Hand-over after the customer visit

The customer sells toys through chain stores and wants a radio-controlled stunt car with four mecanum wheels and a mist exhaust. It should look like a low drift car with a rear wing, and have lights and sound. Children will drive it forwards and sideways and spin it on the spot, on hard floors and dry paving. It is a cheap product, 100,000 a year.

What they need:
- It fits the retail box: at most 285 mm long, 185 mm wide and 90 mm high, ready to run. Under 550 g without water.
- 12 mm clear under the body, for door sills and rug edges.
- At least 1.2 m/s on the level, and up a 10 degree ramp.
- 0.35 h of mixed play on a charge, at 4.5 W on average.
- Their charging lead suits one 3.7 V lithium cell with a two-way SM plug. The cell is charged outside the car.
- Their handset works at 2.4 GHz. They want 25 m of reach.
- At least 8 ml of water for the mist. A child fills it, so water spilt on the rear deck must not reach the electrics.
- Rough handling without breakage: 100 N from a hand on the roof, 30 N from a thumb on the wing's tip and on the filler, a 100 N knock on the nose, and a 50 N knock upward under any wheel.
- EN IEC 62115 applies. The battery compartment must need a tool to open, and no loose fastener may come off it.

On our side: we mould plastic toys and assemble them by hand. The toolroom will accept one slide in a mould, no more.

---

The wheels decide most of this car. Mecanum drive needs each wheel driven on its own, so there are four motors, four gear trains and no steering. I budget 430 g dry, but the wheels are bulky and my piece-by-piece estimate is nearer 490 g. For the drive I therefore take 0.5 kg with water, or 4.9 N. On a 10 degree ramp that is 0.85 N of slope, plus about 0.5 N of rolling drag if I assume a tenth of the weight: 1.35 N in all.

**Wheels that must roll every way**

The belly lies 14 mm below the axles, because gears and battery have to fit above it. A 50 mm wheel would leave 11 mm of ground clearance, under the 12 mm asked. I choose 65 mm, which puts the belly at 18.5 mm.

Each wheel has eight rollers at 45 degrees on a 25.4 mm radius. Between two rollers the rolling radius is 25.4 cos 22.5° + 7.28 sin 22.5° + 5.75 = 32.0 mm, against 32.5 mm at a roller's middle. The car therefore buzzes over a 0.5 mm step. Six of the same rollers would make that 1.3 mm.

At 32 rollers a car we need 3.2 million a year. A steel pin through each would be one more piece to handle each time, so the core is a single acetal moulding with its own 3.9 mm stubs. A TPE sleeve with an 8.2 mm bore stretches over its 8.8 mm rings.

A one-piece hub would need undercuts at 45 degrees all round, far beyond one slide. I split the hub at the wheel's middle and let the stub pockets open along the axle. Each half then leaves its mould in a straight pull, and the two close straight over the rollers with three screws. The hubs are polycarbonate, for knocks. There are two hands; diagonal wheels share one, and the top rollers form an X seen from above.

**Thirty to one under a low floor**

A 130-size motor turns at 15,000 rpm. Through 30:1 the wheel does 500 rpm, and 500/60 × 0.204 m = 1.7 m/s unloaded. A 10:1 train would give 5 m/s and a third of the push. Two stages could make 30:1, but with 9 and 10 tooth pinions they need wheels of about 52 teeth. At module 0.5 their tips reach 13.4 mm, and with the case wall and the tray floor that is 15.9 mm where I have 14. Three stages with 30-tooth wheels reach only 7.9 mm.

The motor gives 2.2 mN m per ampere above its 0.15 A idle current, and I allow 80 % through the gears. The drivers hold all four motors to 2 A together. At 0.5 A each, a wheel gets 0.0022 × 0.35 × 0.8 × 30 = 0.0185 N m, and the four push with 2.3 N against the 1.35 N needed. One wheel driven alone can take the whole 2 A and get 0.098 N m. That is 13 N at the output gear's pitch circle, or 13 / (3.65 × 0.5 × 0.3) = 24 MPa in the 10-tooth acetal pinion, with 3.65 mm of face and a form factor of 0.3.

Two motors lie back to back in one case per axle. Separate gearboxes would double the cases and leave the tray to hold each motor in line. One core in each half's mould forms every seat, so the centre distances don't depend on assembly. Running gears are acetal on 2 mm needle rollers. Pinions, output gears and hex drives are nylon, because they are pressed on.

The half axle takes the knock under a wheel. At the middle of the wheel, 50 N acts 21.4 mm outside the bearing: 1,070 N mm on a 3 mm shaft is about 400 MPa. At the outer end of a roller the lever is about 27.5 mm and the stress 520 MPa. Hardened like a class 10.9 screw, it yields at about 900 MPa; the model names only the steel, 23MnB4, so the hardening must still be specified. A headed 5 mm flange takes outward pull on the case wall. The bearings are greased plain bores.

**Power**

With everything on, the motors draw about 0.9 A on the level, the mist 0.4 A and the rest 0.15 A. With the pauses of play I take 1.2 A on average, or 4.4 W. A 500 mAh cell of size 14500 gives 1.85 Wh / 4.5 W = 0.41 h. It lies across the belly between the gear cases, with the main board on posts above. Peak draw is about 2.6 A, within the 3 A battery plugs.

The board carries two double bridges, the 2.4 GHz receiver with a 31 mm quarter-wave aerial, and the drivers for mist, sound and lamps. Each motor has its own resetting fuse against a held wheel. Cell, headlamps and mist disc each have a plug that no other lead has, so none of these three leads fits another socket. Leads are 24 AWG, the disc's 28 AWG, and none crosses a moving joint. The battery lead winds round three pegs, so a tug doesn't reach its plug.

The battery door hooks in with two tabs and closes with one captive M2.5 screw in a brass insert, since it is opened at every charge.

**Water beside a lithium cell**

Boiling 8 ml over one charge takes 8 × 2.57 kJ / 1,260 s = 16 W, which rules out a heater. A 16 mm perforated piezo disc makes mist from about 1 W. A fibre wick feeds it, pressed on its back with 0.5 N by a stainless spring.

The tank is 45 × 26 × 10 mm inside, about 11 ml after its guides, with an ultrasonically welded lid. It sits at the tail. An O-ring of 2 mm cord seals the filler neck to the cover in a 1.6 mm gap. The deck's three air windows have 1.5 mm lips. Under the tank, a bulkhead and two drains keep the floor apart from the battery. The power switch would find room under the tank too, but a leak would run to it there, so it sits beside the speaker, 32 mm ahead of the bulkhead. The filler plug has an air groove, because a closed tank would stop feeding the wick. The price is that a car left on its roof can drip. That stays open: the plug needs a valve, or the customer must agree to it.

**Body**

Tray and cover meet at axle height, so complete gear cases drop in and the two halves clasp the outer bearings. In a closed tub the axles would have to go in from outside, and their flanges bar that. At this volume all the plastic pieces are injection moulded, the body in ABS with walls mostly 1.2 to 1.5 mm thick; the two silicone seals are pressed. Only tray and tank need a slide.

The roof's load runs down the shell to its sill, which bears on ten pads in the cover. The wing overhangs the fenders, so moulding it with the shell would trap the tool. It is separate, and cemented on a tongue and in two sockets. Two posts carry the tank under the filler. Ribs behind the bumper's lip push on the tray's nose.

**Assembly and service**

Wheels, gear cases and tail unit are built on the bench. Switch, speaker, gear cases, lamps and board go into the tray from above, then the tail from behind. The leads are plugged in, and cover and shell close as one unit with six screws from below. Wing, bumper, wheels and battery follow. Of 51 thread-forming screws, 41 are the same 2.3 × 8. A wheel comes off with one screw; the wing doesn't come off.

**Check against the brief**

- Size: met, 257 × 168 × 80.4 mm.
- Mass under 550 g: met on estimate, 430 g budgeted and about 490 g likely. To be weighed.
- Clearance 12 mm: met, 13.7 mm under the switch cap, the lowest point, when the wheels stand between two rollers.
- Speed: met on paper, about 1.5 m/s after a tenth for the cell's sag and 3 % for the load. Ramp: met on paper, 2.3 N against 1.35 N. The rolling drag is to be tested.
- 0.35 h at 4.5 W: met on paper for mixed play with a new cell. Driving without a pause, at 1.45 A, falls just short with 0.34 h.
- 3.7 V cell and SM plug: met.
- 25 m of reach: to be tested with their handset, whose radio protocol we must ask for first.
- 8 ml: met, about 11 ml. Spilt water: battery, board and power switch all lie on the dry side of the bulkhead, but an air window with a 1.5 mm lip opens right over the board, and the mist disc, mist lamps and their leads lie on the wet side. The board must be coated and the joints of disc and lamps sealed, which isn't in the model yet; the whole car is to be tested with water on the deck.
- Knock under a wheel: the axle holds on paper; hub, hex drive, gear case and cover are to be tested. Roof, wing, filler and nose loads: to be tested.
- EN IEC 62115: the door needs a tool and keeps its screw. The full standard is to be tested.
- One slide a mould: met. Cost: not costed.

Weak spots still open: a fall from a table onto one wheel can bend an axle. It needs a thicker one, unless the customer rules such falls out. There is no suspension, so an uneven floor can lift a wheel and spoil the sideways run. The brief wants that run on paving too, where it isn't shown: one gear case may have to pivot, and we must ask how uneven the paving is. Nothing measures wheel speed, so the child corrects any drift.

design.py (build123d, millimetres) builds the pieces and their assembly, and ends with product, the parts list, where each made piece names the folder of its shop programs. Its other words: bodies: what moves as one, the first standing still; joins: how the copies of a body hold; joints: a tree, each at 0 in the pose drawn; holds_by: the pair that keeps a setting, or hand, or load; stops: copies that meet at the end of a range; couples: gears, screws, belts and cables; rolls: how it runs on the floor; springs: their two ends; cables: drawn only; order: each copy with the way it comes from, and how far; show: about six seconds of the product at work; along: threaded on before the wire is fixed; yearly: how many are made in a year; spec: the ratings, loads, sizes and flows of such a product; drives: what moves each axis. Part 1 of 3:

FILE: design.py
"""Radio-controlled stunt car with four mecanum wheels and a mist exhaust.

x to the right, y forward, z up; the origin lies on the floor under the middle of the rear axle.
The body mouldings share that origin; wheels, gears and fittings have their own.
"""

import functools
import math

from build123d import *


# ---- Layout
AXLE_Z = 32.5  # also where tray and cover meet
TRACK = 140
WHEELBASE = 155
WALL = 1.5
TRAY_WALL = 1.3  # tray and battery door
THIN_WALL = 1.2  # shell, cover and gear cases
DRAFT = 1.0
RIB_DRAFT = 0.6
SHUT_OFF = 5.0  # the lean of edges at which one half of a mould shuts on the other
CORNER_R, ROOT_R = 0.6, 0.3  # in the corners between walls, and at the roots of ribs and bosses
# The mouldings' outer edges, which are rounded by a few tenths, are drawn sharp

# ---- Thread-forming screws and their bosses
SCREW_D, PILOT_D, CLEAR_D, BOSS_D, HEAD_ROOM = 2.3, 1.9, 2.6, 5.0, 5.2
EAR_SCREW_D, EAR_PILOT_D = 2.0, 1.65
SMALL_SCREW_D, SMALL_PILOT_D = 1.7, 1.4
HUB_PILOT_D = 2.05  # wider, because polycarbonate cracks
INSERT_D, INSERT_CORE, INSERT_HOLE, INSERT_L = 3.5, 3.25, 3.2, 4.0  # M2.5 heat-set insert over and under its knurl, and its moulded hole: the door is opened at each charge
DOOR_SCREW_D, DOOR_SCREW_L, DOOR_THREAD_L, DOOR_WAIST_D = 2.5, 10, 4.0, 1.8  # captive screw, as EN IEC 62115 asks of a toy's battery door
DOOR_SINK, DOOR_WEB, DOOR_KEEP_D, DOOR_EAR_H = 2.2, 1.3, 2.1, 8.0  # the web round the screw's waist, and over it room for the thread when it is undone

# ---- Rollers
ROLLERS, ROLLER_ANGLE, ROLLER_CIRCLE_R = 8, 45, 25.4
SLEEVE_D, SLEEVE_END_D, SLEEVE_L = 14.2, 12.0, 20.6
COLLAR_D, COLLAR_T, COLLAR_ROUND = 9.0, 1.6, 0.7
STUB_D, STUB_CHAMFER, CORE_L = 3.9, ROOT_R, 31.0
GRIP_D, GRIP_W, GRIP_RINGS, GRIP_PITCH = 8.8, 1.0, 4, 6.4  # rings that carry the sleeve; the outer two lie against the collars, under its ends
SLEEVE_BORE = 8.2
GATE_SINK = 0.6  # a gate's scar stands 0.5 proud at most, and lies this far under a face that seats or runs

# ---- Hub halves; z from the middle of the wheel
HUB_H, HUB_WALL = 14.0, 1.2
LOBE_R, LOBE_FROM, LOBE_TO = 3.45, 12.3, 4.6  # the socket round a stub, where it starts along the roller, and how near its wall comes to the wheel's middle
POCKET_R, POCKET_END, STUB_END_Y = 2.1, CORE_L / 2 + 0.2, 10.5
FLANK_GAP = 7.9  # from a roller's axis to the flank beside it
HUB_RIM, RIM_BEVEL = [(27.4, 2.0), (28.9, 6.0), (28.9, 11.4), (28.1, 13.1), (26.6, 14.3), (22.7, 16.2)], [(27.6, HUB_H), (36.0, HUB_H - 6.4)]
DRUM_R = 14.0
KEEL_R, FOLD_R = 1.0, 0.9  # under a pleat: its ridge, and the folds beside it
HUB_RIB_T, HUB_RIB_ANGLE, HUB_RIB = 1.0, 39, [(13.4, 5.0), (14.6, 5.0), (22.0, 8.2), (22.0, 13.2), (13.4, 13.2)]  # a gusset from the drum to the crease of each pleat
HUB_SCREWS, HUB_SCREW_R, SPOKES, HUB_GATE_ANGLE = 3, 8.6, 6, 60
HEX_AF, HEX_TO = 9.6, 21.0
SOCKET_MOUTH = 1.2  # the length over which the hexagon socket is wider, round the drive's gate scar
SPIGOT_D, DOWEL_D, SPIGOT_H, DRIVE_AF, HUB_PLAY = 5.4, 2.0, 1.2, 6.4, 0.2
# side, y, hand, and the angle of one roller above the rearward level
WHEELS = {"rear left": (-1, 0, -1, 2), "rear right": (1, 0, 1, -11), "front left": (-1, WHEELBASE, 1, 18), "front right": (1, WHEELBASE, -1, 12)}

# ---- Drive; x from the middle of the car, y from the axle, z from the split of the gear case
MODULE, PRESSURE_ANGLE, SHIFT, BACKLASH = 0.5, 20, 0.4, 0.04
PINION_TEETH, SMALL_TEETH, LARGE_TEETH = 9, 10, 30
CENTRE_PLAY = 0.05
SECOND_Y = MODULE * (SMALL_TEETH + LARGE_TEETH) / 2 + CENTRE_PLAY
FIRST_Y = 2 * SECOND_Y
MOTOR_Y = FIRST_Y + MODULE * (PINION_TEETH + LARGE_TEETH) / 2 + CENTRE_PLAY
RATIO = LARGE_TEETH**3 / (PINION_TEETH * SMALL_TEETH**2)
POD_IN, POD_OUT, POD_WALL, POD_R = 30.5, 44.5, 2.0, 8.4  # the room for the gears
END_PLAY, FACE_W = 0.25, 3.0
FIRST_X, SECOND_X, OUTPUT_X = 31.7, 35.6, 39.6  # where each large wheel starts
PINION_X, PINION_W, PINION_BORE, PINION_HUB_D, PINION_CAP = 31.0, 4.2, 1.94, 3.4, 0.8  # its cap stops on the end of the motor's shaft
GEAR_RIM, GEAR_RECESS = 2.3, 1.4  # the hollow in the side of a cluster gear's wheel, from the tips
GEAR_HUB_D, PIN_D, PIN_L, GEAR_BORE = 3.8, 2.0, 15.8, 2.12  # the pins are DIN 5402 needle rollers, 15.53 to 15.8 long
PIN_RIB, PIN_PLAY = 0.7, 0.2  # ribs in the pod make each pin's seats 1.7 deep
HUB_END = PIN_RIB + END_PLAY
AXLE_D, AXLE_X, AXLE_L, AXLE_CHAMFER, AXLE_BORE, PRESS_BORE = 3.0, 26.5, 36.0, 0.3, 3.16, 2.92
FLANGE_D, FLANGE_T = 5.0, 1.0  # headed on the axle: the output gear is pressed up to it, and it takes the wheel's pull on the pod's wall
FLANGE_X = POD_OUT - END_PLAY - FLANGE_T
DRIVE_GRIP = 12.0  # the length of axle that the hex drive is pressed on, until the axle meets the floor of its bore
KNURLS = [(OUTPUT_X - AXLE_X, FLANGE_X - AXLE_X - 0.4), (AXLE_L - DRIVE_GRIP, AXLE_L - 0.5)]
COLLAR_R, COLLAR_IN, COLLAR_X, SADDLE_X = 3.2, 25.0, 48.6, 27.0  # the gear case's two axle bearings, and the tray's saddle under the inner one
MOTOR_D, MOTOR_FLATS, MOTOR_L, MOTOR_EDGE_R, MOTOR_X = 20.0, 15.0, 25.0, 0.6, 28.4  # size 130 can
MOTOR_NOSE_D, MOTOR_NOSE_L, MOTOR_TAIL_D, MOTOR_TAIL_L, SHAFT_D, SHAFT_L = 6.0, 1.6, 10.0, 2.0, 2.0, 9.5
TERMINAL_X, TERMINAL_Y = 5.5, 3.0
CASE_SCREWS = [(s * x, y) for x, y in ((23.5, 14.5), (38.0, 44.8)) for s in (-1, 1)]
CASE_FEET = [(-18.0, 44.8), (18.0, 44.8)]

# ---- Chassis
HALF_W, REAR_Y, NOSE_Y, NOSE_W, CORNER_Y = 48.3, -28.5, WHEELBASE + 36, 27.0, WHEELBASE + 14
BELLY_Z, TAIL_Z, STEP_Y, KEEL_Y, KEEL_W = 18.5, 27.8, -16.5, -14.0, 29.5
FLOOR_Z = BELLY_Z + TRAY_WALL
SHOULDER_Z, DECK_Z, DECK_W = 52.0, 60.5, 31.5
DECK_TO, BONNET_Y, NOSE_Z = 75.0, WHEELBASE + 10, 41.0
DECK_WINDOWS = [((-19, 36), (19, 36), (24, 70), (-24, 70)), ((-24, 78), (24, 78), (24, 100), (-24, 100)),
                ((-21, 116), (21, 116), (15, 152), (-15, 152))]  # under the shell, they air board and motors
LIP_T, LIP_H = 1.0, 1.5  # round each of these windows, against spilt water
BULKHEAD_Y, BULKHEAD_H, DRAINS, DRAIN_D = 12.0, 2.6, [(-6.0, 7.0), (6.0, 7.0)], 2.5  # they keep the floor under the tank apart from the battery bay
WELLS, WELL_Z = [(s * x, y) for x, y in ((40.0, -21.5), (40.0, 60.0), (37.5, WHEELBASE + 14.6)) for s in (-1, 1)], 41.0  # four stand beside the axle bearings
BAY_W, BAY_Y, BAY_L, BAY_Z, DOOR_LAP, RECESS_DRAFT = 28.5, 90.0, 27.0, FLOOR_Z + 15, 1.8, 5.0
DOOR_SCREW_X, DOOR_SLIDE, DOOR_TABS, DOOR_TAB_W = 35.0, 2.4, (-7.0, 7.0), 6.0
CELL_D, CELL_L, CELL_X, CELL_Y, CELL_PLAY = 14.5, 53.0, 1.3, 84.2, 0.4  # 14500 cell in its sleeve
LINK_Y, LINK_W, LINK_H, LINK_L, LINK_PLUG_L = 99.2, 8.0, 6.0, 16.0, 9.0  # JST SM plug and socket of the battery lead
LEAD_HOLE, LEAD_HOLE_W, LEAD_HOLE_L = (-22.6, 98.6), 5.8, 8.6  # the finished lead goes through it with its JST XH plug
RELIEF_PEGS = [(-13.0, 94.8), (-10.2, 87.0), (-13.8, 81.0)]  # the battery lead winds through them, so that no pull reaches its plug
SPEAKER_Y, SPEAKER_D, SPEAKER_H, SPEAKER_Z = 57.2, 27.0, 5.0, 20.8
SPEAKER_TAGS, SPEAKER_TAG_Z = [(10.0, 3.0), (10.0, -3.0)], 3.6
SWITCH_AT, SWITCH_Z, SWITCH_HOLES, SWITCH_TRAVEL, SWITCH_TAG_Z = (-26.0, 54.0), 25.0, 15.0, 3.0, 8.5  # beside the speaker, on the dry side of the bulkhead
CAP_W, CAP_L, CAP_Z, KNOB = 8.0, 5.0, 14.2, 3.0
BUMPER_SCREWS = [(-27.0, NOSE_Y - 11), (27.0, NOSE_Y - 11)]
HEADLAMP_X, LAMP_BOARD_Y, LAMP_BOARD = 18.0, NOSE_Y - 5, (12.0, 13.0, 1.0)
DAMPER_X, DAMPER_Y, DAMPER_W, DAMPER_L, DAMPER_H = 45.0, 143.0, 15.0, 30.0, 8.0
DAMPER_FIX, DAMPER_PEGS = -3.0, (-8.0, 8.0)  # across and along the damper

# ---- Main board
BOARD_W, BOARD_REAR, BOARD_FRONT, BOARD_T, BOARD_Y, BOARD_Z = 56.0, -26.0, 20.0, 1.2, 90.0, 42.0  # y from its screws
BOARD_HOLES, BOARD_R = [(-24.5, 0.0), (24.5, 0.0)], 2.0
REAR_ROW, FRONT_ROW = -22.0, 15.5
# reference: x, y, JST series
SOCKETS = {"J1": (-14.5, REAR_ROW, "XH"), "J2": (-22.5, REAR_ROW, "PH"), "J3": (22.5, REAR_ROW, "PH"), "J4": (-22.5, FRONT_ROW, "PH"), "J5": (22.5, FRONT_ROW, "PH"),
           "J6": (15.2, REAR_ROW, "PH"), "J7": (7.9, REAR_ROW, "ZH"), "J8": (0.6, REAR_ROW, "PH"), "J9": (14.2, FRONT_ROW, "PH3"), "J11": (-6.7, REAR_ROW, "PH")}
# pitch, width, from the pins to the back and to the front, height, height when mated, hole, pins
JST = {"PH": (2.0, 5.9, 1.7, 2.8, 6.0, 8.0, 0.75, 2), "XH": (2.5, 7.4, 2.35, 3.4, 7.0, 9.8, 1.0, 2),
       "PH3": (2.0, 7.9, 1.7, 2.8, 6.0, 8.0, 0.75, 3), "ZH": (1.5, 4.5, 1.3, 2.2, 4.5, 5.6, 0.73, 2)}
OWN_PLUGS = {"XH": "Power", "PH3": "Headlamp", "ZH": "Disc"}  # the cell, the headlamps' bare supply and the disc's 70 V each take a plug that no other lead has
AERIAL_AT, AERIAL_L, AERIAL_RISE, AERIAL_ANGLE = (-15.5, 12.6), 31.0, 5.0, 200  # a quarter wave at 2.4 GHz
LED_D, LED_PITCH, LED_HOLE, MIST_LED_LEADS = 3.0, 2.54, 0.9, 3.0
FEED_PAD, LINK_PAD, LAMP_BOARD_R = (1.5, 4.8), (3.8, 2.2), 0.5  # each lamp board has a pair of both; plus is at +x
WIRE_D, BEND_R = 1.0, 3.2

# ---- Tail panel and diffuser
PANEL_Y = REAR_Y - WALL
PANEL_SCREWS, PANEL_WELL_D, PANEL_WELL_Y = [(-21.0, 35.4), (21.0, 35.4)], 3.6, -26.5
VENT_IN, VENT_OUT, VENT_Z, VENT_RECESS = 27.0, 43.3, 47.3, (32.1, 38.0)
SHELF_Z, SHELF_T, SHELF_Y = 27.0, 1.2, -35.5
# x, thickness, bottom, top, rear edge
FINS = [(13.3, 1.2, 17.0, 31.9, -41.0), (29.1, 1.4, 16.8, 33.0, -39.0), (41.6, 1.4, 23.0, 27.6, -35.0), (52.2, 1.3, 15.2, 31.0, -37.0)]
FIN_ROUND, FIN_SWEEP = 1.0, [(-37.0, 16.9), (-32.0, 18.6), (REAR_Y, 22.0)]  # the corners of the fins, and the lower edge of the middle one
GABLE_X, GABLE_Z = 20.9, 31.4
LAMP_W, LAMP_Z, LAMP_H, LAMP_Y, LAMP_CELLS = 11.3, 19.8, 5.6, -42.0, 4

# ---- Mist unit; the diamonds' heights are from its axis
MIST_Z, MIST_Y, RIM_W, RIM_H = 47.2, -50.0, 1.3, 1.8
DIAMOND, DIAMOND_ROOT = [(4.2, 12.85), (17.7, 3.5)], [(9.8, 13.7), (22.0, 5.25)]
FACE_Y, FACE_T = MIST_Y + RIM_H, 1.4
OUTLET_D, RING_D, MIST_LED_X, EAR_X, EAR_R = 10.5, 12.9, 14.1, 20.6, 3.6
EAR_SEAT_Y, EAR_WEB = -45.5, 1.5
MIST_LED_SEAT = 1.2  # keeps the lamps' tips behind the rim
DISC_D, DISC_T, DISC_Y, SEAL_D, SEAL_L, SEAL_SQUEEZE = 16.0, 0.7, -44.4, 19.0, 5.2, 1.0
SEAL_Y = FACE_Y + FACE_T
WICK_D, WICK_L, WICK_PLAY, WICK_Y = 6.0, 34.0, 0.3, DISC_Y + DISC_T  # it slides freely
SPRING_D, SPRING_WIRE, SPRING_COILS, SPRING_FREE, SPRING_L = 5.5, 0.35, 8, 14.0, 10.0  # 0.12 N/mm: it holds the wick on the disc with 0.5 N
LEAD_SLOT_W, LEAD_SLOT_ANGLE = 2.4, -26  # the way out for the disc's leads
TANK_W, TANK_FRONT, TANK_Z, TANK_TOP = 24.0, 2.0, 42.2, 54.0  # 11 ml
TANK_REST_X = 11.5  # two posts under the filler take the thumb that pushes the plug in
DIRECTOR_W, DIRECTOR_H, MELT_H = 0.7, 0.35, 0.85  # the ridge under the lid that the ultrasound melts, and how far the melt runs down beside the lip
NECK_Y, NECK_D, NECK_BORE, NECK_Z = -5.0, 11.0, 9.0, 71.8
THROAT_D, THROAT_Z, THROAT_L = 6.0, 70.3, 3.0  # the ledge in the neck that the plug seats on
ORING_CORD, GLAND_D = 2.0, 14.5  # between the neck and a sleeve under the deck, squeezed by a fifth
PLUG_D, PLUG_T, PLUG_Z, STEM_D, STRAP_W, STRAP_T = 13.0, 3.2, 76.8, 8.8, 4.5, 1.1
NOSE_D, NOSE_L, VENT_W, VENT_DEEP = 6.4, 4.0, 0.9, 0.7  # the plug's nose and its air groove
TETHER_D, TETHER_T = 15.2, 1.3  # the tether's ring round the neck

# ---- Shell: y, roof, half width of the roof, half width and height of the shoulder
CANOPY = [(-20, 68.4, 7.0, 8.6, 64), (-10, 70.4, 8.0, 10.8, 63.5), (5, 74.8, 9.5, 15, 63), (20, 78.2, 11.5, 20.5, 63), (40, 80.2, 14, 27.5, 63.6),
          (60, 79.6, 15, 30.8, 64), (80, 76, 15, 31.5, 63), (100, 70, 16, 30.5, 61), (118, 65, 17, 28, 59), (140, 61.5, 15, 24, 56.8),
          (165, 58, 12, 20, 54.4), (180, 52.5, 10, 16, 48.4), (193, 46, 7, 11, 42.8)]
SILL_Z = DECK_Z + 0.5
SILL = [(-60, 63.4), (-38, 63.4), (-26, 62.5), (-21, SILL_Z), (DECK_TO, SILL_Z), (BONNET_Y, SHOULDER_Z + 0.5), (NOSE_Y, NOSE_Z + 0.5), (NOSE_Y + 30, NOSE_Z + 0.5)]
WINDOW_W, WINDOW_Y = 5.8, (-13.5, 9.0)
# raised on the roof: y, x of the middle, half width, height over the roof
RAILS = [(42, 11.6, 1.6, -0.2), (52, 12.2, 2.1, 1.0), (64, 12.6, 2.1, 1.1), (78, 12.6, 1.6, -0.2)]
RIDGES = [(12, 6.6, 1.0, -0.2), (26, 6.9, 1.7, 0.4), (44, 7.2, 1.8, 0.5), (62, 7.4, 1.8, 0.5), (84, 7.4, 1.2, -0.2)]
SCOOP_W, SCOOP = 4.8, [(18.0, 76.9), (18.2, 79.1), (27.0, 79.6), (36.0, 79.8), (36.0, 79.3), (27.0, 78.5)]  # the step between the ridges, ahead of the filler
SHELL_POSTS = [(-14.0, 22.0), (14.0, 22.0), (0.0, 108.0)]
FENDER_POST = (42.5, -16.5)
SILL_PADS = [(27.6, 43.0), (29.8, 58.0), (30.2, 72.0), (30.4, 80.0), (30.2, 90.0)]  # a hand on the roof bears on them, beside the deck's fold
# the fender's section at its ends and at its crest: inner corner, crease, ridge, outer corner
FENDER_END, FENDER_CREST = [(35.1, 58.7), (43.0, 60.6), (46.1, 62.0), (50.9, 58.5)], [(33.1, 64.8), (43.8, 68.4), (46.1, 69.2), (51.8, 65.4)]
FENDER_Y, FENDER_HALF, FENDER_LIP = -8.0, 30.0, 3.3
BLADE_DOWN, BLADE_DOWN_Z = [(43.9, 47.0, -33.4, PANEL_Y - 0.15), (44.3, 46.3, -32.6, PANEL_Y - 0.4)], 45.0  # from each fender down the tail panel
STRUTS, STRUT_W, STRUT_H = [((34.0, -12.5), (7.0, -17.0)), ((34.0, -7.0), (14.0, 8.0))], 4.6, 2.4
NOSE_STRUTS = [((36.8, DAMPER_Y - 1), (22.0, DAMPER_Y - 14)), ((36.8, DAMPER_Y + 1), (18.0, DAMPER_Y + 14))]

# ---- Wing; y and z from the upper rear edge of its root
WING_AT, WING_PITCH, WING_CHORD = (0, -44.0, 68.4), -4.5, 23.8
BLADE = [(5.9, 0.0), (28.2, 9.0), (29.4, 9.6), (50.6, 10.7)]
BLADE_T, FENCE_X, SADDLE_W, SADDLE_T, SADDLE_R = 1.9, 28.7, 4.3, 2.4, 1.0
PYLON_X, PYLON_T, PYLON_FOOT_Y = 45.8, 2.0, 16.0
PYLON_FOOT_Z, PYLON_LEAD_IN, BOND_LINE = -2.6, 0.4, 0.05  # each foot stands on the floor of a socket in its fender, with room for the cement beside it

SUB, KEEP = Mode.SUBTRACT, Mode.INTERSECT


# ======== Sketches and drafted features

def point(axis, u, v, w):
    """A point of a sketch across that axis: (y, z) across x, (x, z) across y, (x, y) across z."""
    return {"x": (w, u, v), "y": (u, w, v), "z": (u, v, w)}[axis]


def ring(axis, points, at):
    return [point(axis, u, v, at) for u, v in points]


def rect(u0, u1, v0, v1):
    return [(u0, v0), (u1, v0), (u1, v1), (u0, v1)]


def flipped(points, side):
    return [(side * u, v) for u, v in points]


def both_sides(half):
    return half + [(-u, v) for u, v in reversed(half) if u]


def turned(u, v, degrees):
    a = math.radians(degrees)
    return u * math.cos(a) - v * math.sin(a), u * math.sin(a) + v * math.cos(a)


def lean(height, draft=DRAFT):
    return abs(height) * math.tan(math.radians(draft))


def inset(points, by):
    """The polygon with each side moved inward."""
    corners = [Vector(*p) for p in points]
    way = math.copysign(1, sum(a.cross(b).Z for a, b in zip(corners, corners[1:] + corners[:1])))
    normals = [Vector(0, 0, way).cross(b - a).normalized() for a, b in zip(corners, corners[1:] + corners[:1])]
    moved = [p + (m + n) * (by / (1 + m.dot(n))) for p, m, n in zip(corners, normals[-1:] + normals, normals)]
    return [(p.X, p.Y) for p in moved]


def height_on(line, u):
    (u0, v0), (u1, v1) = next((a, b) for a, b in zip(line, line[1:]) if u <= b[0])
    return v0 + (v1 - v0) * (u - u0) / (u1 - u0)


def outline(axis, points, at=0):
    return Face(Wire.make_polygon(ring(axis, points, at)))


def faceted(*rings):
    """A loft of flat facets through polygons."""
    panes = [rings[0], rings[-1]]
    for low, high in zip(rings, rings[1:]):
        for k in range(len(low)):
            a, b, c, d = (Vector(p) for p in (low[k - 1], low[k], high[k], high[k - 1]))
            flat = abs((b - a).cross(c - a).normalized().dot(d - a)) < 1e-8
            panes += [(a, b, c, d)] if flat else [(a, b, c), (a, c, d)]
    return Solid(Shell([Face(Wire.make_polygon(p)) for p in panes])).fix()


def pad(axis, points, start, end, draft=0.0):
    """The polygon extruded from start to end, narrowing by the draft."""
    return faceted(ring(axis, points, start), ring(axis, inset(points, lean(end - start) and math.copysign(lean(end - start, abs(draft)), draft)), end))


def boss(axis, at, d, start, end, draft=0.0):
    """A round of diameter d at start, narrowing by the draft toward end."""
    plane, length = Plane(point(axis, *at, start), z_dir=point(axis, 0, 0, end - start)), abs(end - start)
    return Solid.make_cone(d / 2, d / 2 - lean(length, draft), length, plane) if draft else Solid.make_cylinder(d / 2, length, plane)


def pilot(axis, at, start, end, d=PILOT_D, draft=RIB_DRAFT):
    """A cored hole with a lead-in at its mouth."""
    return boss(axis, at, d, start, end, draft) + boss(axis, at, d + 0.6, start, start + math.copysign(0.4, end - start), 45)


def turning(points):
    """Half section (r, z) of a round piece."""
    return outline("y", points)


def round_ended(axis, a, b, d, at):
    """A slot from centre a to centre b."""
    a, b = Vector(point(axis, *a, at)), Vector(point(axis, *b, at))
    along = (b - a).normalized() * (d / 2)
    across = Vector(point(axis, 0, 0, 1)).cross(along)
    return Face(Wire([Edge.make_line(a - across, b - across), Edge.make_three_point_arc(b - across, b + along, b + across),
                      Edge.make_line(b + across, a + across), Edge.make_three_point_arc(a + across, a - along, a - across)]))


def inside_corners(part, where=lambda middle: True):
    """The edges at which the part's faces meet in a hollow crease, chosen by where their middles lie."""
    normals, corners = {}, []
    for face in part.faces():
        for edge in face.edges():
            if where(middle := edge @ 0.5):
                normal = face.normal_at(middle)
                if edge in normals and normal.cross(normals[edge]).dot(edge % 0.5) < -0.2:
                    corners.append(edge)
                normals[edge] = normal
    return corners


# ======== Wheels

def make_roller_core():
    stub, collar, half = STUB_D / 2, COLLAR_D / 2, SLEEVE_L / 2
    with BuildPart() as core:
        rings = [(k - (GRIP_RINGS - 1) / 2) * GRIP_PITCH for k in range(GRIP_RINGS)]
        seat = rings[-1] - GRIP_W / 2
        end = [(stub, seat - 0.1), (GRIP_D / 2, seat), (GRIP_D / 2, half), (collar, half), (collar, half + COLLAR_T - 0.1), (stub, half + COLLAR_T),
               (stub, CORE_L / 2 - STUB_CHAMFER), (stub - STUB_CHAMFER, CORE_L / 2), (0, CORE_L / 2)]
        with BuildSketch(Plane.XZ) as section:
            Polygon(*[(r, -z) for r, z in reversed(end)], *end, align=None)
            fillet([v for v in section.vertices().group_by(Axis.X)[-1] if abs(v.Y) > half + 0.1], COLLAR_ROUND)
        revolve(axis=Axis.Z)
        for z in rings[1:-1]:
            revolve(turning([(1, z - GRIP_W / 2 - 0.15), (GRIP_D / 2, z - GRIP_W / 2), (GRIP_D / 2, z + GRIP_W / 2), (1, z + GRIP_W / 2 + 0.15)]), Axis.Z)
        add(pad("z", rect(GRIP_D / 2 - GATE_SINK, GRIP_D, -GRIP_D, GRIP_D), 0, GRIP_PITCH), mode=SUB)  # a flat for the gate
    return core.part


def make_roller_sleeve():
    half, mouth = SLEEVE_L / 2, SLEEVE_BORE / 2 + lean(SLEEVE_L / 2, RIB_DRAFT)
    with BuildPart() as sleeve:
        with BuildSketch(Plane.XZ) as section:
            with BuildLine():
                ThreePointArc((SLEEVE_END_D / 2, -half), (SLEEVE_D / 2, 0), (SLEEVE_END_D / 2, half))
                Polyline((SLEEVE_END_D / 2, half), (mouth, half), (SLEEVE_BORE / 2, 0), (mouth, -half), (SLEEVE_END_D / 2, -half))
            make_face()
            fillet(section.vertices().group_by(Axis.X)[-1], 0.6)
        revolve(axis=Axis.Z)
    return sleeve.part


def roller_plane(k, hand=1):
    """z along roller k of a wheel, x outward, from the roller's middle."""
    return Rot(Z=k * 360 / ROLLERS) * Pos(ROLLER_CIRCLE_R, 0, 0) * Rot(X=-hand * ROLLER_ANGLE)


def hub_blank(low, high):
    return pad("z", [turned(36, 0, 10 + k * 360 / ROLLERS) for k in range(ROLLERS)], low, high)


def pleat(wall):
    """The V in the rim, between the end of one roller and the side of the next."""
    beyond_end = roller_plane(0) * pad("z", rect(-30, 30, -30, 30), POCKET_END + wall, 50)
    beside_next = roller_plane(1) * pad("y", rect(-30, 30, -30, 30), -FLANK_GAP - wall, -50)
    wedge = beyond_end & beside_next & hub_blank(0, HUB_H + wall)
    return wedge.fillet(CORNER_R if wall else KEEL_R, wedge.edges().filter_by(lambda e: abs((e % 0).Z) > 0.05).sort_by(SortBy.LENGTH)[-1:])


def rim_bevel():
    return Solid.revolve(turning([*RIM_BEVEL, (RIM_BEVEL[1][0], HUB_H)]), 360, Axis.Z)


def lobe():
    """The socket for one stub. Its wall runs on along the axle, so that the stub can't be pushed out sideways."""
    plan = lambda z: round_ended("z", (ROLLER_CIRCLE_R, 0), (ROLLER_CIRCLE_R, STUB_END_Y), 2 * (LOBE_R - lean(HUB_H - z, RIB_DRAFT)), z)
    wall = Solid.make_loft([plan(z).outer_wire() for z in (HUB_H, LOBE_TO)], ruled=True)
    return wall & roller_plane(0) * pad("z", rect(-30, 30, -30, 30), LOBE_FROM, POCKET_END + HUB_WALL / 2)


def pocket():
    """The stub's seat: it opens along the axle, so that the hub leaves its mould and closes over the rollers in a straight line."""
    def section(depth):
        flare = lean(depth)
        return round_ended("z", (0, flare), (0, 0.1 + lean(depth, ROLLER_ANGLE) + flare), 2 * (POCKET_R + flare), POCKET_END - depth).outer_wire()

    seat = Solid.make_loft([section(0), section(POCKET_END - LOBE_FROM + 1)], ruled=True)
    return roller_plane(0) * seat.fillet(ROOT_R, seat.edges().group_by(Axis.Z)[-1])


def hub_rib():
    return Rot(Z=HUB_RIB_ANGLE) * (pad("y", HUB_RIB, -1, 1) & pad("z", rect(0, 30, -HUB_RIB_T / 2, HUB_RIB_T / 2), 0, HUB_H, -RIB_DRAFT))


def dish():
    """The hollow in a hub half's face."""
    hollow = boss("z", (0, 0), 2 * (DRUM_R - HUB_WALL + lean(HUB_H + 1, 2)), HUB_H + 1, HUB_WALL, 2)
    return hollow.fillet(CORNER_R, hollow.edges().sort_by(Axis.Z)[:1])


def in_dish(at):
    return math.hypot(at.X, at.Y) < DRUM_R


def hub_screws():
    return [turned(HUB_SCREW_R, 0, k * 360 / HUB_SCREWS) for k in range(HUB_SCREWS)]


@functools.cache
def hub_flange():
    rim = [turned(*p, k * 360 / ROLLERS) for k in range(ROLLERS) for p in HUB_RIM]
    round_the_hub = lambda feature: [Rot(Z=k * 360 / ROLLERS) * feature for k in range(ROLLERS)]
    with BuildPart() as flange:
        add(hub_blank(HUB_H - HUB_WALL, HUB_H))
        add(round_the_hub(pleat(0)))
        add(boss("z", (0, 0), 2 * (DRUM_R + lean(HUB_H, 2)), HUB_H, 0, 2))
        fillet(inside_corners(flange.part, lambda at: math.hypot(at.X, at.Y) > DRUM_R + 2), FOLD_R)
        add(round_the_hub(lobe()))
        fillet(inside_corners(flange.part), CORNER_R)
        add(round_the_hub(hub_rib()))
        fillet(inside_corners(flange.part), ROOT_R)
        add(pad("z", rim, HUB_H, -1, DRAFT), mode=KEEP)
        add(round_the_hub(pleat(HUB_WALL)), mode=SUB)
        add(rim_bevel(), mode=SUB)
        add(round_the_hub(pocket()), mode=SUB)
        add(dish(), mode=SUB)
    return flange.part


def handed(shape, hand):
    return shape if hand > 0 else shape.mirror(Plane.XZ)


@functools.cache
def outer_hub(hand):
    with BuildPart() as hub:
        add(handed(hub_flange(), hand))
        add(boss("z", (0, 0), SPIGOT_D + 2.8, 1, HUB_H - 6, DRAFT))
        fillet(inside_corners(hub.part, in_dish), CORNER_R)
        add([Rot(Z=(k + 0.5) * 360 / SPOKES) * pad("z", rect(3.4, DRUM_R - 0.8, -0.55, 0.55), 1, HUB_H - 8, RIB_DRAFT) for k in range(SPOKES)])
        add([boss("z", at, BOSS_D, 1, 8.8, DRAFT) for at in hub_screws()])
        fillet(inside_corners(hub.part, in_dish), ROOT_R)
        add(pilot("z", (0, 0), 0, HUB_WALL, SPIGOT_D + HUB_PLAY, 0), mode=SUB)
        add(boss("z", (0, 0), HEAD_ROOM + 0.3, HUB_H - 6, HUB_WALL, DRAFT), mode=SUB)
        add([pilot("z", at, 0, 7.6, HUB_PILOT_D) for at in hub_screws()], mode=SUB)
        add(boss("z", (-HUB_SCREW_R, 0), DOWEL_D + HUB_PLAY, 0, HUB_WALL), mode=SUB)
    return hub.part


def hexagon(across_flats):
    return [turned(across_flats / 2 / math.cos(math.radians(30)), 0, 30 + 60 * k) for k in range(6)]


@functools.cache
def inner_hub(hand):
    with BuildPart() as hub:
        add(handed(hub_flange(), hand))
        add(pad("z", hexagon(HEX_AF), HEX_TO, 1, -RIB_DRAFT))
        fillet(inside_corners(hub.part, in_dish), CORNER_R)
        add(pad("z", hexagon(DRIVE_AF + HUB_PLAY), HEX_TO, HUB_WALL, RIB_DRAFT), mode=SUB)
        fillet(inside_corners(hub.part, lambda at: in_dish(at) and at.Z > HUB_WALL + 1), ROOT_R)
        mouth, step = hexagon(DRIVE_AF + 2 * GATE_SINK), HEX_TO - SOCKET_MOUTH
        add(faceted(ring("z", mouth, HEX_TO), ring("z", inset(mouth, lean(SOCKET_MOUTH)), step), ring("z", inset(mouth, 1), step - 1)), mode=SUB)
        add([boss("z", at, d, 0, 0.4 - SPIGOT_H) + boss("z", at, d, 0.4 - SPIGOT_H, -SPIGOT_H, 30) for at, d in (((0, 0), SPIGOT_D), ((-HUB_SCREW_R, 0), DOWEL_D))])
        add([boss("z", at, CLEAR_D, -SPIGOT_H, HUB_WALL) for at in ((0, 0), *hub_screws())], mode=SUB)
        # a dimple, raised on the other side, gives room to the outer half's gate scar
        scar = turned(HUB_SCREW_R, 0, -HUB_GATE_ANGLE)
        add(boss("z", scar, 5.4, HUB_WALL, HUB_WALL + GATE_SINK, 60))
        add(boss("z", scar, 4.4, 0, GATE_SINK, 45), mode=SUB)
    return hub.part


def axle_seat():
    seat = TRACK / 2 - AXLE_X - AXLE_L
    return pilot("z", (0, 0), HEX_TO, seat + DRIVE_GRIP, AXLE_D + 0.2) + boss("z", (0, 0), PRESS_BORE, seat + DRIVE_GRIP, seat)


def make_hex_drive():
    with BuildPart() as drive:
        add(pad("z", hexagon(DRIVE_AF), HEX_TO, HUB_WALL, RIB_DRAFT))
        add([axle_seat(), pilot("z", (0, 0), HUB_WALL, HEX_TO / 2)], mode=SUB)
    return drive.part


def make_outer_hub_right():
    return outer_hub(1)


def make_outer_hub_left():
    return outer_hub(-1)


def make_inner_hub_right():
    return inner_hub(1)


def make_inner_hub_left():
    return inner_hub(-1)


# ======== Drive

def tip_radius(teeth):
    return MODULE * (teeth / 2 + (1.2 - SHIFT if teeth == LARGE_TEETH else 0.85 + SHIFT))


def gear_outline(teeth, z, phase=0.0):
    """Involute teeth; the pinions are shifted out and the wheels in. The wheels' tips are long, so that the mesh outlasts the play of the bores."""
    shift, angle = -SHIFT if teeth == LARGE_TEETH else SHIFT, math.radians(PRESSURE_ANGLE)
    pitch = MODULE * teeth / 2
    base, root, tip = pitch * math.cos(angle), pitch + MODULE * (shift - (1.25 if teeth == LARGE_TEETH else 1.4)), tip_radius(teeth)
    involute = lambda a: math.tan(a) - a
    half_tooth = lambda r: math.degrees((MODULE * (math.pi / 2 + 2 * shift * math.tan(angle)) - BACKLASH) / (2 * pitch) + involute(angle) - involute(math.acos(min(base / r, 1))))
    foot, edges = max(base, root), []
    for k in range(teeth):
        middle = phase + k * 360 / teeth
        on = lambda r, side, turn=0: (*turned(r, 0, middle + turn + side * half_tooth(r)), z)
        for side in (-1, 1):
            edges.append(Edge.make_three_point_arc(on(foot, side), on((3 * foot + 2 * tip) / 5, side), on(tip, side)))
            edges.append(Edge.make_line(on(root, side), on(foot, side)))
        edges += [Edge.make_line(on(tip, -1), on(tip, 1)), Edge.make_line(on(root, 1), on(root, -1, 360 / teeth))]
    return Face(Wire(edges))


SHAFT_END = MOTOR_X + SHAFT_L - PINION_X


def pinion_bore():
    return pilot("z", (0, 0), 0, SHAFT_END, PINION_BORE, 0)


def make_pinion():
    with BuildPart() as pinion:
        extrude(gear_outline(PINION_TEETH, 0), PINION_W, dir=(0, 0, 1))
        add(boss("z", (0, 0), PINION_HUB_D, PINION_W, SHAFT_END + PINION_CAP, RIB_DRAFT))
        add([pinion_bore(), boss("z", (0, 0), 1.0, SHAFT_END, SHAFT_END + PINION_CAP)], mode=SUB)
    return pinion.part


def gear_bore(end):
    """Half of a cluster gear's bore, opening from the middle toward that end."""
    return boss("z", (0, 0), GEAR_BORE, (POD_OUT - POD_IN) / 2, end, -0.55)


def cluster_gear(large_x, small_to):
    """A wheel and a pinion on one hub; z runs from the inner wall of the pod."""
    large, small, end = large_x - POD_IN, small_to - POD_IN, POD_OUT - POD_IN - HUB_END
    with BuildPart() as gear:
        extrude(gear_outline(LARGE_TEETH, large), FACE_W, dir=(0, 0, 1))
        extrude(gear_outline(SMALL_TEETH, large + FACE_W, 180 / SMALL_TEETH), small - large - FACE_W, dir=(0, 0, 1))
        add([boss("z", (0, 0), GEAR_HUB_D, large, HUB_END, DRAFT), boss("z", (0, 0), GEAR_HUB_D, small, end, DRAFT)])
        add(boss("z", (0, 0), 2 * (tip_radius(LARGE_TEETH) - GEAR_RIM), large, large + GEAR_RECESS, 5) - boss("z", (0, 0), GEAR_HUB_D, large, large + GEAR_RECESS), mode=SUB)
        add([gear_bore(0), gear_bore(POD_OUT - POD_IN)], mode=SUB)
    return gear.part


def make_first_gear():
    return cluster_gear(FIRST_X, SECOND_X + FACE_W + 0.5)


def gate_notch():
    """In the end of the second gear's hub, which runs on the case."""
    return pad("z", rect(0.5, GEAR_HUB_D, -0.7, 0.7), HUB_END, HUB_END + GATE_SINK, 10)


def make_second_gear():
    with BuildPart() as gear:
        add(cluster_gear(SECOND_X, FLANGE_X))
        add(gate_notch(), mode=SUB)
    return gear.part


def make_output_gear():
    wide = FLANGE_X - OUTPUT_X
    with BuildPart() as gear:
        extrude(gear_outline(LARGE_TEETH, 0), wide, dir=(0, 0, 1))
        add(boss("z", (0, 0), 2 * (tip_radius(LARGE_TEETH) - GEAR_RIM), 0, 2, 5) - boss("z", (0, 0), 6.4, 0, 2), mode=SUB)
        add(pilot("z", (0, 0), wide, 0, PRESS_BORE, 0), mode=SUB)
    return gear.part


def make_half_axle():
    with BuildPart() as axle:
        Cylinder(AXLE_D / 2, AXLE_L, align=(Align.CENTER, Align.CENTER, Align.MIN))
        chamfer(axle.edges().filter_by(GeomType.CIRCLE), AXLE_CHAMFER)
        add(boss("z", (0, 0), FLANGE_D, FLANGE_X - AXLE_X, FLANGE_X - AXLE_X + FLANGE_T))
        chamfer(axle.edges().filter_by(GeomType.CIRCLE).group_by(SortBy.RADIUS)[-1], AXLE_CHAMFER / 2)
    return axle.part


def motor_section(more, at):
    """The can's section across x, grown by more."""
    r, flat = MOTOR_D / 2 + more, MOTOR_FLATS / 2 + more
    y = math.sqrt(r * r - flat * flat)
    on = lambda u, v: (at, MOTOR_Y + u, v)
    return Face(Wire([edge for s in (-1, 1) for edge in (Edge.make_three_point_arc(on(s * y, -flat), on(s * r, 0), on(s * y, flat)), Edge.make_line(on(-y, s * flat), on(y, s * flat)))]))


def rounded_over(shape, radius):
    """With all edges rounded but those on the split."""
    return shape.fillet(radius, shape.edges().filter_by(lambda e: (e @ 0.5).Z > 0.01))


def cradle(x0, x1):
    return rounded_over(Solid.extrude(motor_section(0.1, -40), (80, 0, 0)) & pad("z", rect(x0, x1, 0, 60), 0, 9, RIB_DRAFT), CORNER_R)


def pod(side, wall):
    """One gear pod above the split: its outside with wall, its room without."""
    r, x0, x1 = POD_R + wall, POD_IN - (POD_WALL if wall else 0), POD_OUT + (POD_WALL if wall else 0)
    end = MOTOR_Y + MOTOR_D / 2 + 0.4 + wall - r
    shape = Solid.extrude(round_ended("x", (0, 0), (end, 0), 2 * r, -60), (120, 0, 0)) & pad("z", rect(side * x0, side * x1, -20, 50), 0, r + 1, RIB_DRAFT)
    return rounded_over(shape, CORNER_R + wall)


@functools.cache
def case_room():
    """Cradles for two motors, the gear pods, and the seats of pins and axles."""
    with BuildPart() as room:
        for s in (-1, 1):
            add(cradle(s * (MOTOR_X - MOTOR_L - 0.1), s * (MOTOR_X + 0.1)))
            add(pod(s, 0))
            add([pad("z", rect(s * (x - PIN_RIB), s * (x + PIN_RIB), y - 1.8, y + 1.8), 0, POD_R + 1, -RIB_DRAFT) & pod(s, 0)
                 for x in (POD_IN, POD_OUT) for y in (FIRST_Y, SECOND_Y)], mode=SUB)
            add(boss("x", (MOTOR_Y, 0), MOTOR_NOSE_D + 0.15, s * (MOTOR_X - 1), s * (POD_IN + 1)))
            middle = s * (POD_IN + POD_OUT) / 2
            add([boss("x", (y, 0), PIN_D + 0.04, middle - (PIN_L + PIN_PLAY) / 2, middle + (PIN_L + PIN_PLAY) / 2) for y in (FIRST_Y, SECOND_Y)])
            add(boss("x", (0, 0), AXLE_BORE, s * (AXLE_X - END_PLAY), s * COLLAR_X))
        add(boss("x", (MOTOR_Y, 0), MOTOR_TAIL_D + 0.2, -5, 5))
        add(cradle(-2.1, 2.1))
        split(bisect_by=Plane.XY)
    return room.part


def motor_windows():
    """They air the cans, and let the terminals and a motor's plug through."""
    return [pad("z", rect(s * (TERMINAL_X - 1.8), s * (MOTOR_X - 4), MOTOR_Y - 5, MOTOR_Y + 5), MOTOR_FLATS / 2, MOTOR_FLATS / 2 + 3, -3) for s in (-1, 1)]


@functools.cache
def case_half():
    """What the two halves of a gear case share; it lies above the split."""
    with BuildPart() as case:
        extrude(motor_section(0.1 + THIN_WALL, 0), POD_IN, dir=(1, 0, 0), both=True)
        add([pod(s, THIN_WALL) for s in (-1, 1)])
        add([boss("x", (0, 0), 2 * COLLAR_R, s * a, s * b) for s in (-1, 1) for a, b in ((POD_IN, COLLAR_IN), (POD_OUT, COLLAR_X))])
        split(bisect_by=Plane.XY)
        for x, y in CASE_SCREWS:
            add(boss("z", (x, y), BOSS_D + 0.6, 0, WALL + 0.5, DRAFT))
            across = (x - 2, x + 2) if abs(x) > POD_IN else (x - math.copysign(2, x), math.copysign(POD_IN - 1, x))  # the web, to the pod and the cradle
            add(pad("z", rect(*across, *sorted((y, MOTOR_Y + math.copysign(10.5, y - MOTOR_Y)))), 0, WALL, DRAFT))
        add([case_room(), *motor_windows()], mode=SUB)
    return case.part


def case_sockets():
    """Where the lid goes over the ends of the screw bosses."""
    return [boss("z", at, 3.75, 0, 1.0, 5) for at in CASE_SCREWS]


def make_gear_case_lid():
    with BuildPart() as lid:
        add(case_half())
        add([boss("z", at, CLEAR_D, 0, WALL + 0.5) for at in CASE_SCREWS], mode=SUB)
        add(case_sockets(), mode=SUB)
    return lid.part


def make_gear_case():
    with BuildPart() as case:
        add(case_half().mirror(Plane.XY))
        add([boss("z", at, BOSS_D - 0.2, 0, -8, DRAFT) + boss("z", at, 3.6, 0, 0.8, 5) for at in CASE_SCREWS])
        for x, y in CASE_FEET:
            add([boss("z", (x, y), 6.4, 0, -WALL, DRAFT), pad("z", rect(x - 2.6, x + 2.6, MOTOR_Y + 10.4, y), 0, -WALL, DRAFT)])
        add([boss("z", at, PILOT_D, 0.8, -6.8, RIB_DRAFT) for at in CASE_SCREWS], mode=SUB)
        add([boss("z", at, CLEAR_D, 0, -WALL) for at in CASE_FEET], mode=SUB)
    return case.part


def make_gear_pin():
    with BuildPart() as pin:
        Cylinder(PIN_D / 2, PIN_L, align=(Align.CENTER, Align.CENTER, Align.MIN))
        chamfer(pin.edges().filter_by(GeomType.CIRCLE), 0.2)
    return pin.part


def make_motor():
    with BuildPart() as can:
        Cylinder(MOTOR_D / 2, MOTOR_L, align=(Align.CENTER, Align.CENTER, Align.MAX))
        Box(MOTOR_D, MOTOR_FLATS, 2 * MOTOR_L, mode=KEEP)
        fillet(can.edges(), MOTOR_EDGE_R)
        add([boss("z", (0, 0), MOTOR_NOSE_D, 0, MOTOR_NOSE_L), boss("z", (0, 0), MOTOR_TAIL_D, -MOTOR_L, -MOTOR_L - MOTOR_TAIL_L)])
        with Locations([(s * TERMINAL_Y, MOTOR_FLATS / 2, TERMINAL_X - MOTOR_X) for s in (-1, 1)]):
            Box(2, 3, 0.5)
        add(boss("z", (0, 0), SHAFT_D + 0.06, -MOTOR_L - 1.1, MOTOR_NOSE_L), mode=SUB)
        add(boss("z", (0, 0), 13.4, -MOTOR_L + 3.9, -1.9), mode=SUB)
    return can.part


def make_rotor():
    with BuildPart() as rotor:
        add([boss("z", (0, 0), SHAFT_D, -MOTOR_L - 1, SHAFT_L), boss("z", (0, 0), 12.8, -MOTOR_L + 4, -2)])
    return rotor.part


# ======== Chassis

PLAN = both_sides([(HALF_W, REAR_Y), (HALF_W, CORNER_Y), (NOSE_W, NOSE_Y)])
INSERT_Z = BELLY_Z + DOOR_EAR_H

def tray_body(wall):
    """The tray's outside, or with wall its room."""
    side_view = [(REAR_Y - 9, 60), (REAR_Y - 9, TAIL_Z), (STEP_Y, TAIL_Z), (KEEL_Y, BELLY_Z), (NOSE_Y + 9, BELLY_Z), (NOSE_Y + 9, 60)]
    section = both_sides([(HALF_W - 3, BELLY_Z - 0.5), (HALF_W + 2, BELLY_Z + 4.5), (HALF_W + 2, 60)])
    body = pad("z", inset(PLAN, wall), AXLE_Z, BELLY_Z - 1, DRAFT) & pad("x", inset(side_view, wall), -60, 60) & pad("y", inset(section, wall), -40, 210)
    for s in (-1, 1):
        ramp = pad("x", inset([(-20, 23.9), (10, 15.8), (-20, 10)], -wall), 0, s * 70)
        body -= ramp & pad("y", inset(flipped([(KEEL_W - 4, BELLY_Z - 4), (KEEL_W + 14, BELLY_Z + 14), (60, BELLY_Z + 14), (60, BELLY_Z - 4)], s), -wall), -30, 20)
    return body


def bay(wall):
    """The battery bay with the recess for its door, or with wall the walls round them."""
    y0, y1 = BAY_Y - BAY_L / 2, BAY_Y + BAY_L / 2
    low = BELLY_Z + wall / 3
    recess = rect(-BAY_W - DOOR_LAP, BAY_W + DOOR_LAP + DOOR_SLIDE, y0 - DOOR_LAP, y1 + DOOR_LAP)
    ear_plan = lambda z: round_ended("z", (BAY_W + 3, BAY_Y), (DOOR_SCREW_X + DOOR_SLIDE, BAY_Y), 8.4 + 2 * (wall - lean(z - BELLY_Z)), z).outer_wire()
    ear = Solid.make_loft([ear_plan(low), ear_plan(INSERT_Z + wall)], ruled=True)
    return pad("z", inset(rect(-BAY_W, BAY_W, y0, y1), -wall), low, BAY_Z + wall, DRAFT) + pad("z", inset(recess, -wall), FLOOR_Z + wall, low, -RECESS_DRAFT) + (
        ear if not wall else ear - pad("z", rect(0, BAY_W + 0.5, 0, 200), 0, 50))


def inside_bay(at):
    return abs(at.X) < BAY_W and abs(at.Y - BAY_Y) < BAY_L / 2 and FLOOR_Z < at.Z < BAY_Z + 0.1


def bay_ribs():
    """Ribs under the bay's roof that hold the cell, and the socket of its lead."""
    side, end, low = CELL_Y + CELL_D / 2 + CELL_PLAY, CELL_X - CELL_L / 2 - CELL_PLAY, FLOOR_Z + 3
    ribs = [pad("z", rect(x - 3, x + 3, side, side + 1.2), BAY_Z, BAY_Z - 9, RIB_DRAFT) for x in (-19, 21.5)]
    ribs.append(pad("z", rect(-BAY_W - 0.5, end, CELL_Y - 0.6, CELL_Y + 0.6), BAY_Z, BAY_Z - 9, RIB_DRAFT))
    inner, ends = LINK_Y - LINK_W / 2 - 0.1, (-0.8, LINK_L + 0.8)
    ribs.append(pad("z", rect(*ends, inner - 1.2, inner), BAY_Z, low, RIB_DRAFT))
    ribs.append(pad("z", rect(2, LINK_L - 2, LINK_Y - 0.6, LINK_Y + 0.6), BAY_Z, FLOOR_Z + LINK_H + 0.2, RIB_DRAFT))
    ribs += [pad("z", rect(x - 0.65, x + 0.65, inner - 1.3, inner + 1.0), BAY_Z, low, RIB_DRAFT) for x in ends]
    return ribs


def tab_windows():
    return [pad("z", rect(-BAY_W - DOOR_LAP - 2.4, -BAY_W + 1, BAY_Y + y - DOOR_TAB_W / 2 - 0.3, BAY_Y + y + DOOR_TAB_W / 2 + 0.3), FLOOR_Z, FLOOR_Z + 1.8) for y in DOOR_TABS]


def well_floor(y):
    return TAIL_Z if y < STEP_Y else BELLY_Z


def screw_wells():
    return [boss("z", (x, y), HEAD_ROOM, WELL_Z - WALL, well_floor(y) - 1, -DRAFT) for x, y in WELLS]


def split_notches():
    """Where tray and cover clasp the axle bearings, and let the headlamps through."""
    return [*(boss("x", (y, AXLE_Z), 2 * COLLAR_R, s * (HALF_W - 3), s * (HALF_W + 1)) for s in (-1, 1) for y in (0, WHEELBASE)),
            *(boss("y", (s * HEADLAMP_X, AXLE_Z), LED_D + 0.5, NOSE_Y - 3, NOSE_Y + 1) for s in (-1, 1))]


def switch_screws():
    return [(SWITCH_AT[0], SWITCH_AT[1] + s * SWITCH_HOLES / 2) for s in (-1, 1)]


def case_feet():
    return CASE_FEET + [(-x, WHEELBASE - y) for x, y in CASE_FEET]


def bumper_pilots():
    return [pilot("z", at, BELLY_Z, BELLY_Z + 7.2) for at in BUMPER_SCREWS]


def door_pilot():
    """The insert's hole, with room beyond it for the melt and the screw's tip."""
    return boss("z", (DOOR_SCREW_X, BAY_Y), INSERT_HOLE, INSERT_Z, INSERT_Z + INSERT_L + 1.2)


def panel_pilots():
    return [boss("y", at, SMALL_PILOT_D, PANEL_WELL_Y + WALL, PANEL_WELL_Y + 6.8, RIB_DRAFT) for at in PANEL_SCREWS]


def make_tray():
    root, (sx, sy), (wide, high, thick) = FLOOR_Z - 0.5, SWITCH_AT, LAMP_BOARD
    with BuildPart() as tray:
        add(tray_body(0))
        add(tray_body(TRAY_WALL), mode=SUB)
        fillet(inside_corners(tray.part), CORNER_R)
        add(pad("z", rect(-HALF_W, HALF_W, BULKHEAD_Y - 0.5, BULKHEAD_Y + 0.5), root, FLOOR_Z + BULKHEAD_H, RIB_DRAFT) & tray_body(TRAY_WALL / 2))
        # wells for the cover's screws; posts and saddles for the gear cases
        add([boss("z", (x, y), HEAD_ROOM + 2.6, WELL_Z + 1, well_floor(y) + 1, -DRAFT) for x, y in WELLS])
        add([boss("z", at, BOSS_D, AXLE_Z - WALL, root, -DRAFT) for at in case_feet()])
        add([pad("z", rect(x - 0.55, x + 0.55, y - 6, y + 6), root, AXLE_Z - MOTOR_FLATS / 2 - 0.1 - THIN_WALL, DRAFT) for x in (-SADDLE_X, SADDLE_X) for y in (MOTOR_Y, WHEELBASE - MOTOR_Y)])
        add([pad("z", rect(x - 0.8, x + 0.8, y - 6, y + 6), root, AXLE_Z - 1, RIB_DRAFT) - boss("x", (y, AXLE_Z), 2 * COLLAR_R, x - 1, x + 1)
             for x in (-SADDLE_X, SADDLE_X) for y in (0, WHEELBASE)])
        # cross-shaped posts under the tank
        add([pad("z", rect(x - u, x + u, NECK_Y - v, NECK_Y + v), root, TANK_Z, RIB_DRAFT) for x in (-TANK_REST_X, TANK_REST_X) for u, v in ((0.7, 3), (2.4, 0.7))])
        # battery bay, with the board's posts on its roof
        add(bay(TRAY_WALL))
        add(boss("z", (DOOR_SCREW_X, BAY_Y), 2 * INSERT_D, INSERT_Z + INSERT_L + 2.5, INSERT_Z, -DRAFT))
        add([boss("z", (x, BOARD_Y + y), BOSS_D, BOARD_Z, BAY_Z, -DRAFT) for x, y in BOARD_HOLES])
        for x in (-18.7, 18.7):
            add([pad("z", rect(x - 0.7, x + 0.7, BOARD_Y + REAR_ROW, BAY_Y - BAY_L / 2 - 0.5), root, BOARD_Z, RIB_DRAFT), pad("z", rect(x - 0.6, x + 0.6, BAY_Y + 11, BAY_Y + 14), BAY_Z, BOARD_Z, RIB_DRAFT)])
        add([boss("z", at, 3, BAY_Z, BOARD_Z - 0.3, DRAFT) for at in RELIEF_PEGS])
        # speaker seat, posts for the power switch, lugs for the tail panel, bosses for the bumper, holders for the lamp boards
        add(boss("z", (0, SPEAKER_Y), SPEAKER_D + 2.8, root, SPEAKER_Z + 2.5, DRAFT))
        add([boss("z", at, 3.8, SWITCH_Z, root, -DRAFT) for at in switch_screws()])
        add([pad("z", rect(x - 1.85, x + 1.85, PANEL_WELL_Y + WALL, PANEL_WELL_Y + 8), TAIL_Z + 1, z + 2.2, RIB_DRAFT) for x, z in PANEL_SCREWS])
        add([boss("z", at, BOSS_D, BELLY_Z + 8.4, root, -DRAFT) for at in BUMPER_SCREWS])
        add([pad("z", rect(x + s * wide / 2 - 0.9, x + s * wide / 2 + 0.9, LAMP_BOARD_Y - 1.6, NOSE_Y - 0.9), root, AXLE_Z, RIB_DRAFT) for x in (-HEADLAMP_X, HEADLAMP_X) for s in (-1, 1)])
        fillet(inside_corners(tray.part), ROOT_R)
        # the bay's hollow and its ribs
        add(bay(0), mode=SUB)
        fillet(inside_corners(tray.part, inside_bay), CORNER_R)
        add(bay_ribs())
        add([door_pilot(), *tab_windows()], mode=SUB)
        with Locations((*LEAD_HOLE, BAY_Z - CORNER_R)):
            Box(LEAD_HOLE_W, LEAD_HOLE_L, TRAY_WALL + CORNER_R, align=(Align.CENTER, Align.CENTER, Align.MIN), mode=SUB)
        # each well has a socket for the cover's post
        add(screw_wells(), mode=SUB)
        add([boss("z", at, CLEAR_D, WELL_Z - WALL, WELL_Z) + boss("z", at, BOSS_D + 0.3, WELL_Z, WELL_Z + 1, -10) for at in WELLS], mode=SUB)
        add([pilot("z", at, AXLE_Z - WALL, FLOOR_Z + 1) for at in case_feet()], mode=SUB)
        add([pilot("z", (x, BOARD_Y + y), BOARD_Z, BAY_Z + TRAY_WALL) for x, y in BOARD_HOLES], mode=SUB)
        add([pilot("z", at, SWITCH_Z, FLOOR_Z - 0.3, SMALL_PILOT_D) for at in switch_screws()], mode=SUB)
        add([*panel_pilots(), *bumper_pilots()], mode=SUB)
        # drains, speaker grille, and slots for the switch and the lamp boards
        add([boss("z", at, DRAIN_D, BELLY_Z, FLOOR_Z) for at in DRAINS], mode=SUB)
        add([boss("z", (0, SPEAKER_Y), SPEAKER_D + 0.3, SPEAKER_Z, SPEAKER_Z + 3, -DRAFT), boss("z", (0, SPEAKER_Y), SPEAKER_D - 3, FLOOR_Z, SPEAKER_Z)], mode=SUB)
        with Locations((0, SPEAKER_Y, BELLY_Z)):
            with Locations([(4 * i, 4 * j) for i in range(-2, 3) for j in range(-2, 3) if abs(i * j) < 4]):
                Cylinder(0.9, TRAY_WALL, align=(Align.CENTER, Align.CENTER, Align.MIN), mode=SUB)
        add(pad("z", rect(sx - CAP_W / 2 - 0.25, sx + CAP_W / 2 + 0.25, sy - (CAP_L + SWITCH_TRAVEL) / 2 - 0.3, sy + (CAP_L + SWITCH_TRAVEL) / 2 + 0.3), BELLY_Z, FLOOR_Z), mode=SUB)
        add([pad("z", rect(x - wide / 2 - 1.5, x + wide / 2 + 1.5, LAMP_BOARD_Y - 0.12, LAMP_BOARD_Y + thick + 0.12), AXLE_Z - high / 2, AXLE_Z, -RIB_DRAFT) for x in (-HEADLAMP_X, HEADLAMP_X)], mode=SUB)
        add(split_notches(), mode=SUB)
    return tray.part


DECK = [(REAR_Y - 20, DECK_Z), (DECK_TO, DECK_Z), (BONNET_Y, SHOULDER_Z), (NOSE_Y + 13, NOSE_Z - 5.5)]


def cover_body(wall):
    """The cover's outside, or with wall its room, which is open to the rear."""
    plan = [(x, REAR_Y - 9 if wall and y == REAR_Y else y) for x, y in PLAN]
    section = both_sides([(HALF_W + 5, 20), (HALF_W + 5, SHOULDER_Z - 7.5), (HALF_W - 1.8, SHOULDER_Z), (DECK_W + 3.6, SHOULDER_Z), (DECK_W - 1.2, DECK_Z + 3)])
    side_view = [(REAR_Y - 20, 20), *DECK, (NOSE_Y + 13, 20)]
    return pad("z", inset(plan, wall), AXLE_Z, DECK_Z + 1, RIB_DRAFT) & pad("y", inset(section, wall), -50, 210) & pad("x", inset(side_view, wall), -60, 60)


def cover_room():
    """Its corners are round; two tapered lips, behind the tail panel, make the sides of the rear opening lean."""
    along_wall = lambda at: at.Z > AXLE_Z + 1 and at.Y > 0 and (abs(at.X) > HALF_W - 3 or at.Y > CORNER_Y - 1)
    along_deck = lambda at: at.Z > SHOULDER_Z and at.Y > 0 and abs(at.X) > 1
    room = cover_body(THIN_WALL)
    for along in (along_wall, along_deck):
        room = room.fillet(CORNER_R, room.edges().filter_by(lambda e: along(e @ 0.5)))
    lips = pad("z", rect(-60, 60, REAR_Y - 20, REAR_Y + LIP_T), AXLE_Z, SHOULDER_Z, -RIB_DRAFT)
    opening = pad("z", inset(rect(-HALF_W, HALF_W, REAR_Y - 30, 0), THIN_WALL + 0.2), AXLE_Z, SHOULDER_Z, SHUT_OFF)
    return room - (lips - opening)


def filler_ramp(wall):
    """The wedge that closes the shell's window in front of the filler neck."""
    ramp = pad("z", inset(rect(-6.6, 6.6, NECK_Y + TETHER_D / 2 + 0.5, NECK_Y + 16), wall), DECK_Z - 1 - wall, 80, DRAFT) & pad("x", inset([(-5, 50), (-5, 66.5), (15, 74), (15, 50)], wall), -9, 9)
    return ramp.fillet(CORNER_R, ramp.edges().filter_by(lambda e: (e @ 0.5).Z > DECK_Z)) if wall else ramp


def damper_fixings():
    return [(s * (DAMPER_X + DAMPER_FIX), DAMPER_Y + y) for s in (-1, 1) for y in (0, *DAMPER_PEGS)]


def fender_posts():
    return [(s * FENDER_POST[0], FENDER_POST[1]) for s in (-1, 1)]


def post_seat(y):
    return math.ceil(2 * height_on(DECK, y - 4)) / 2
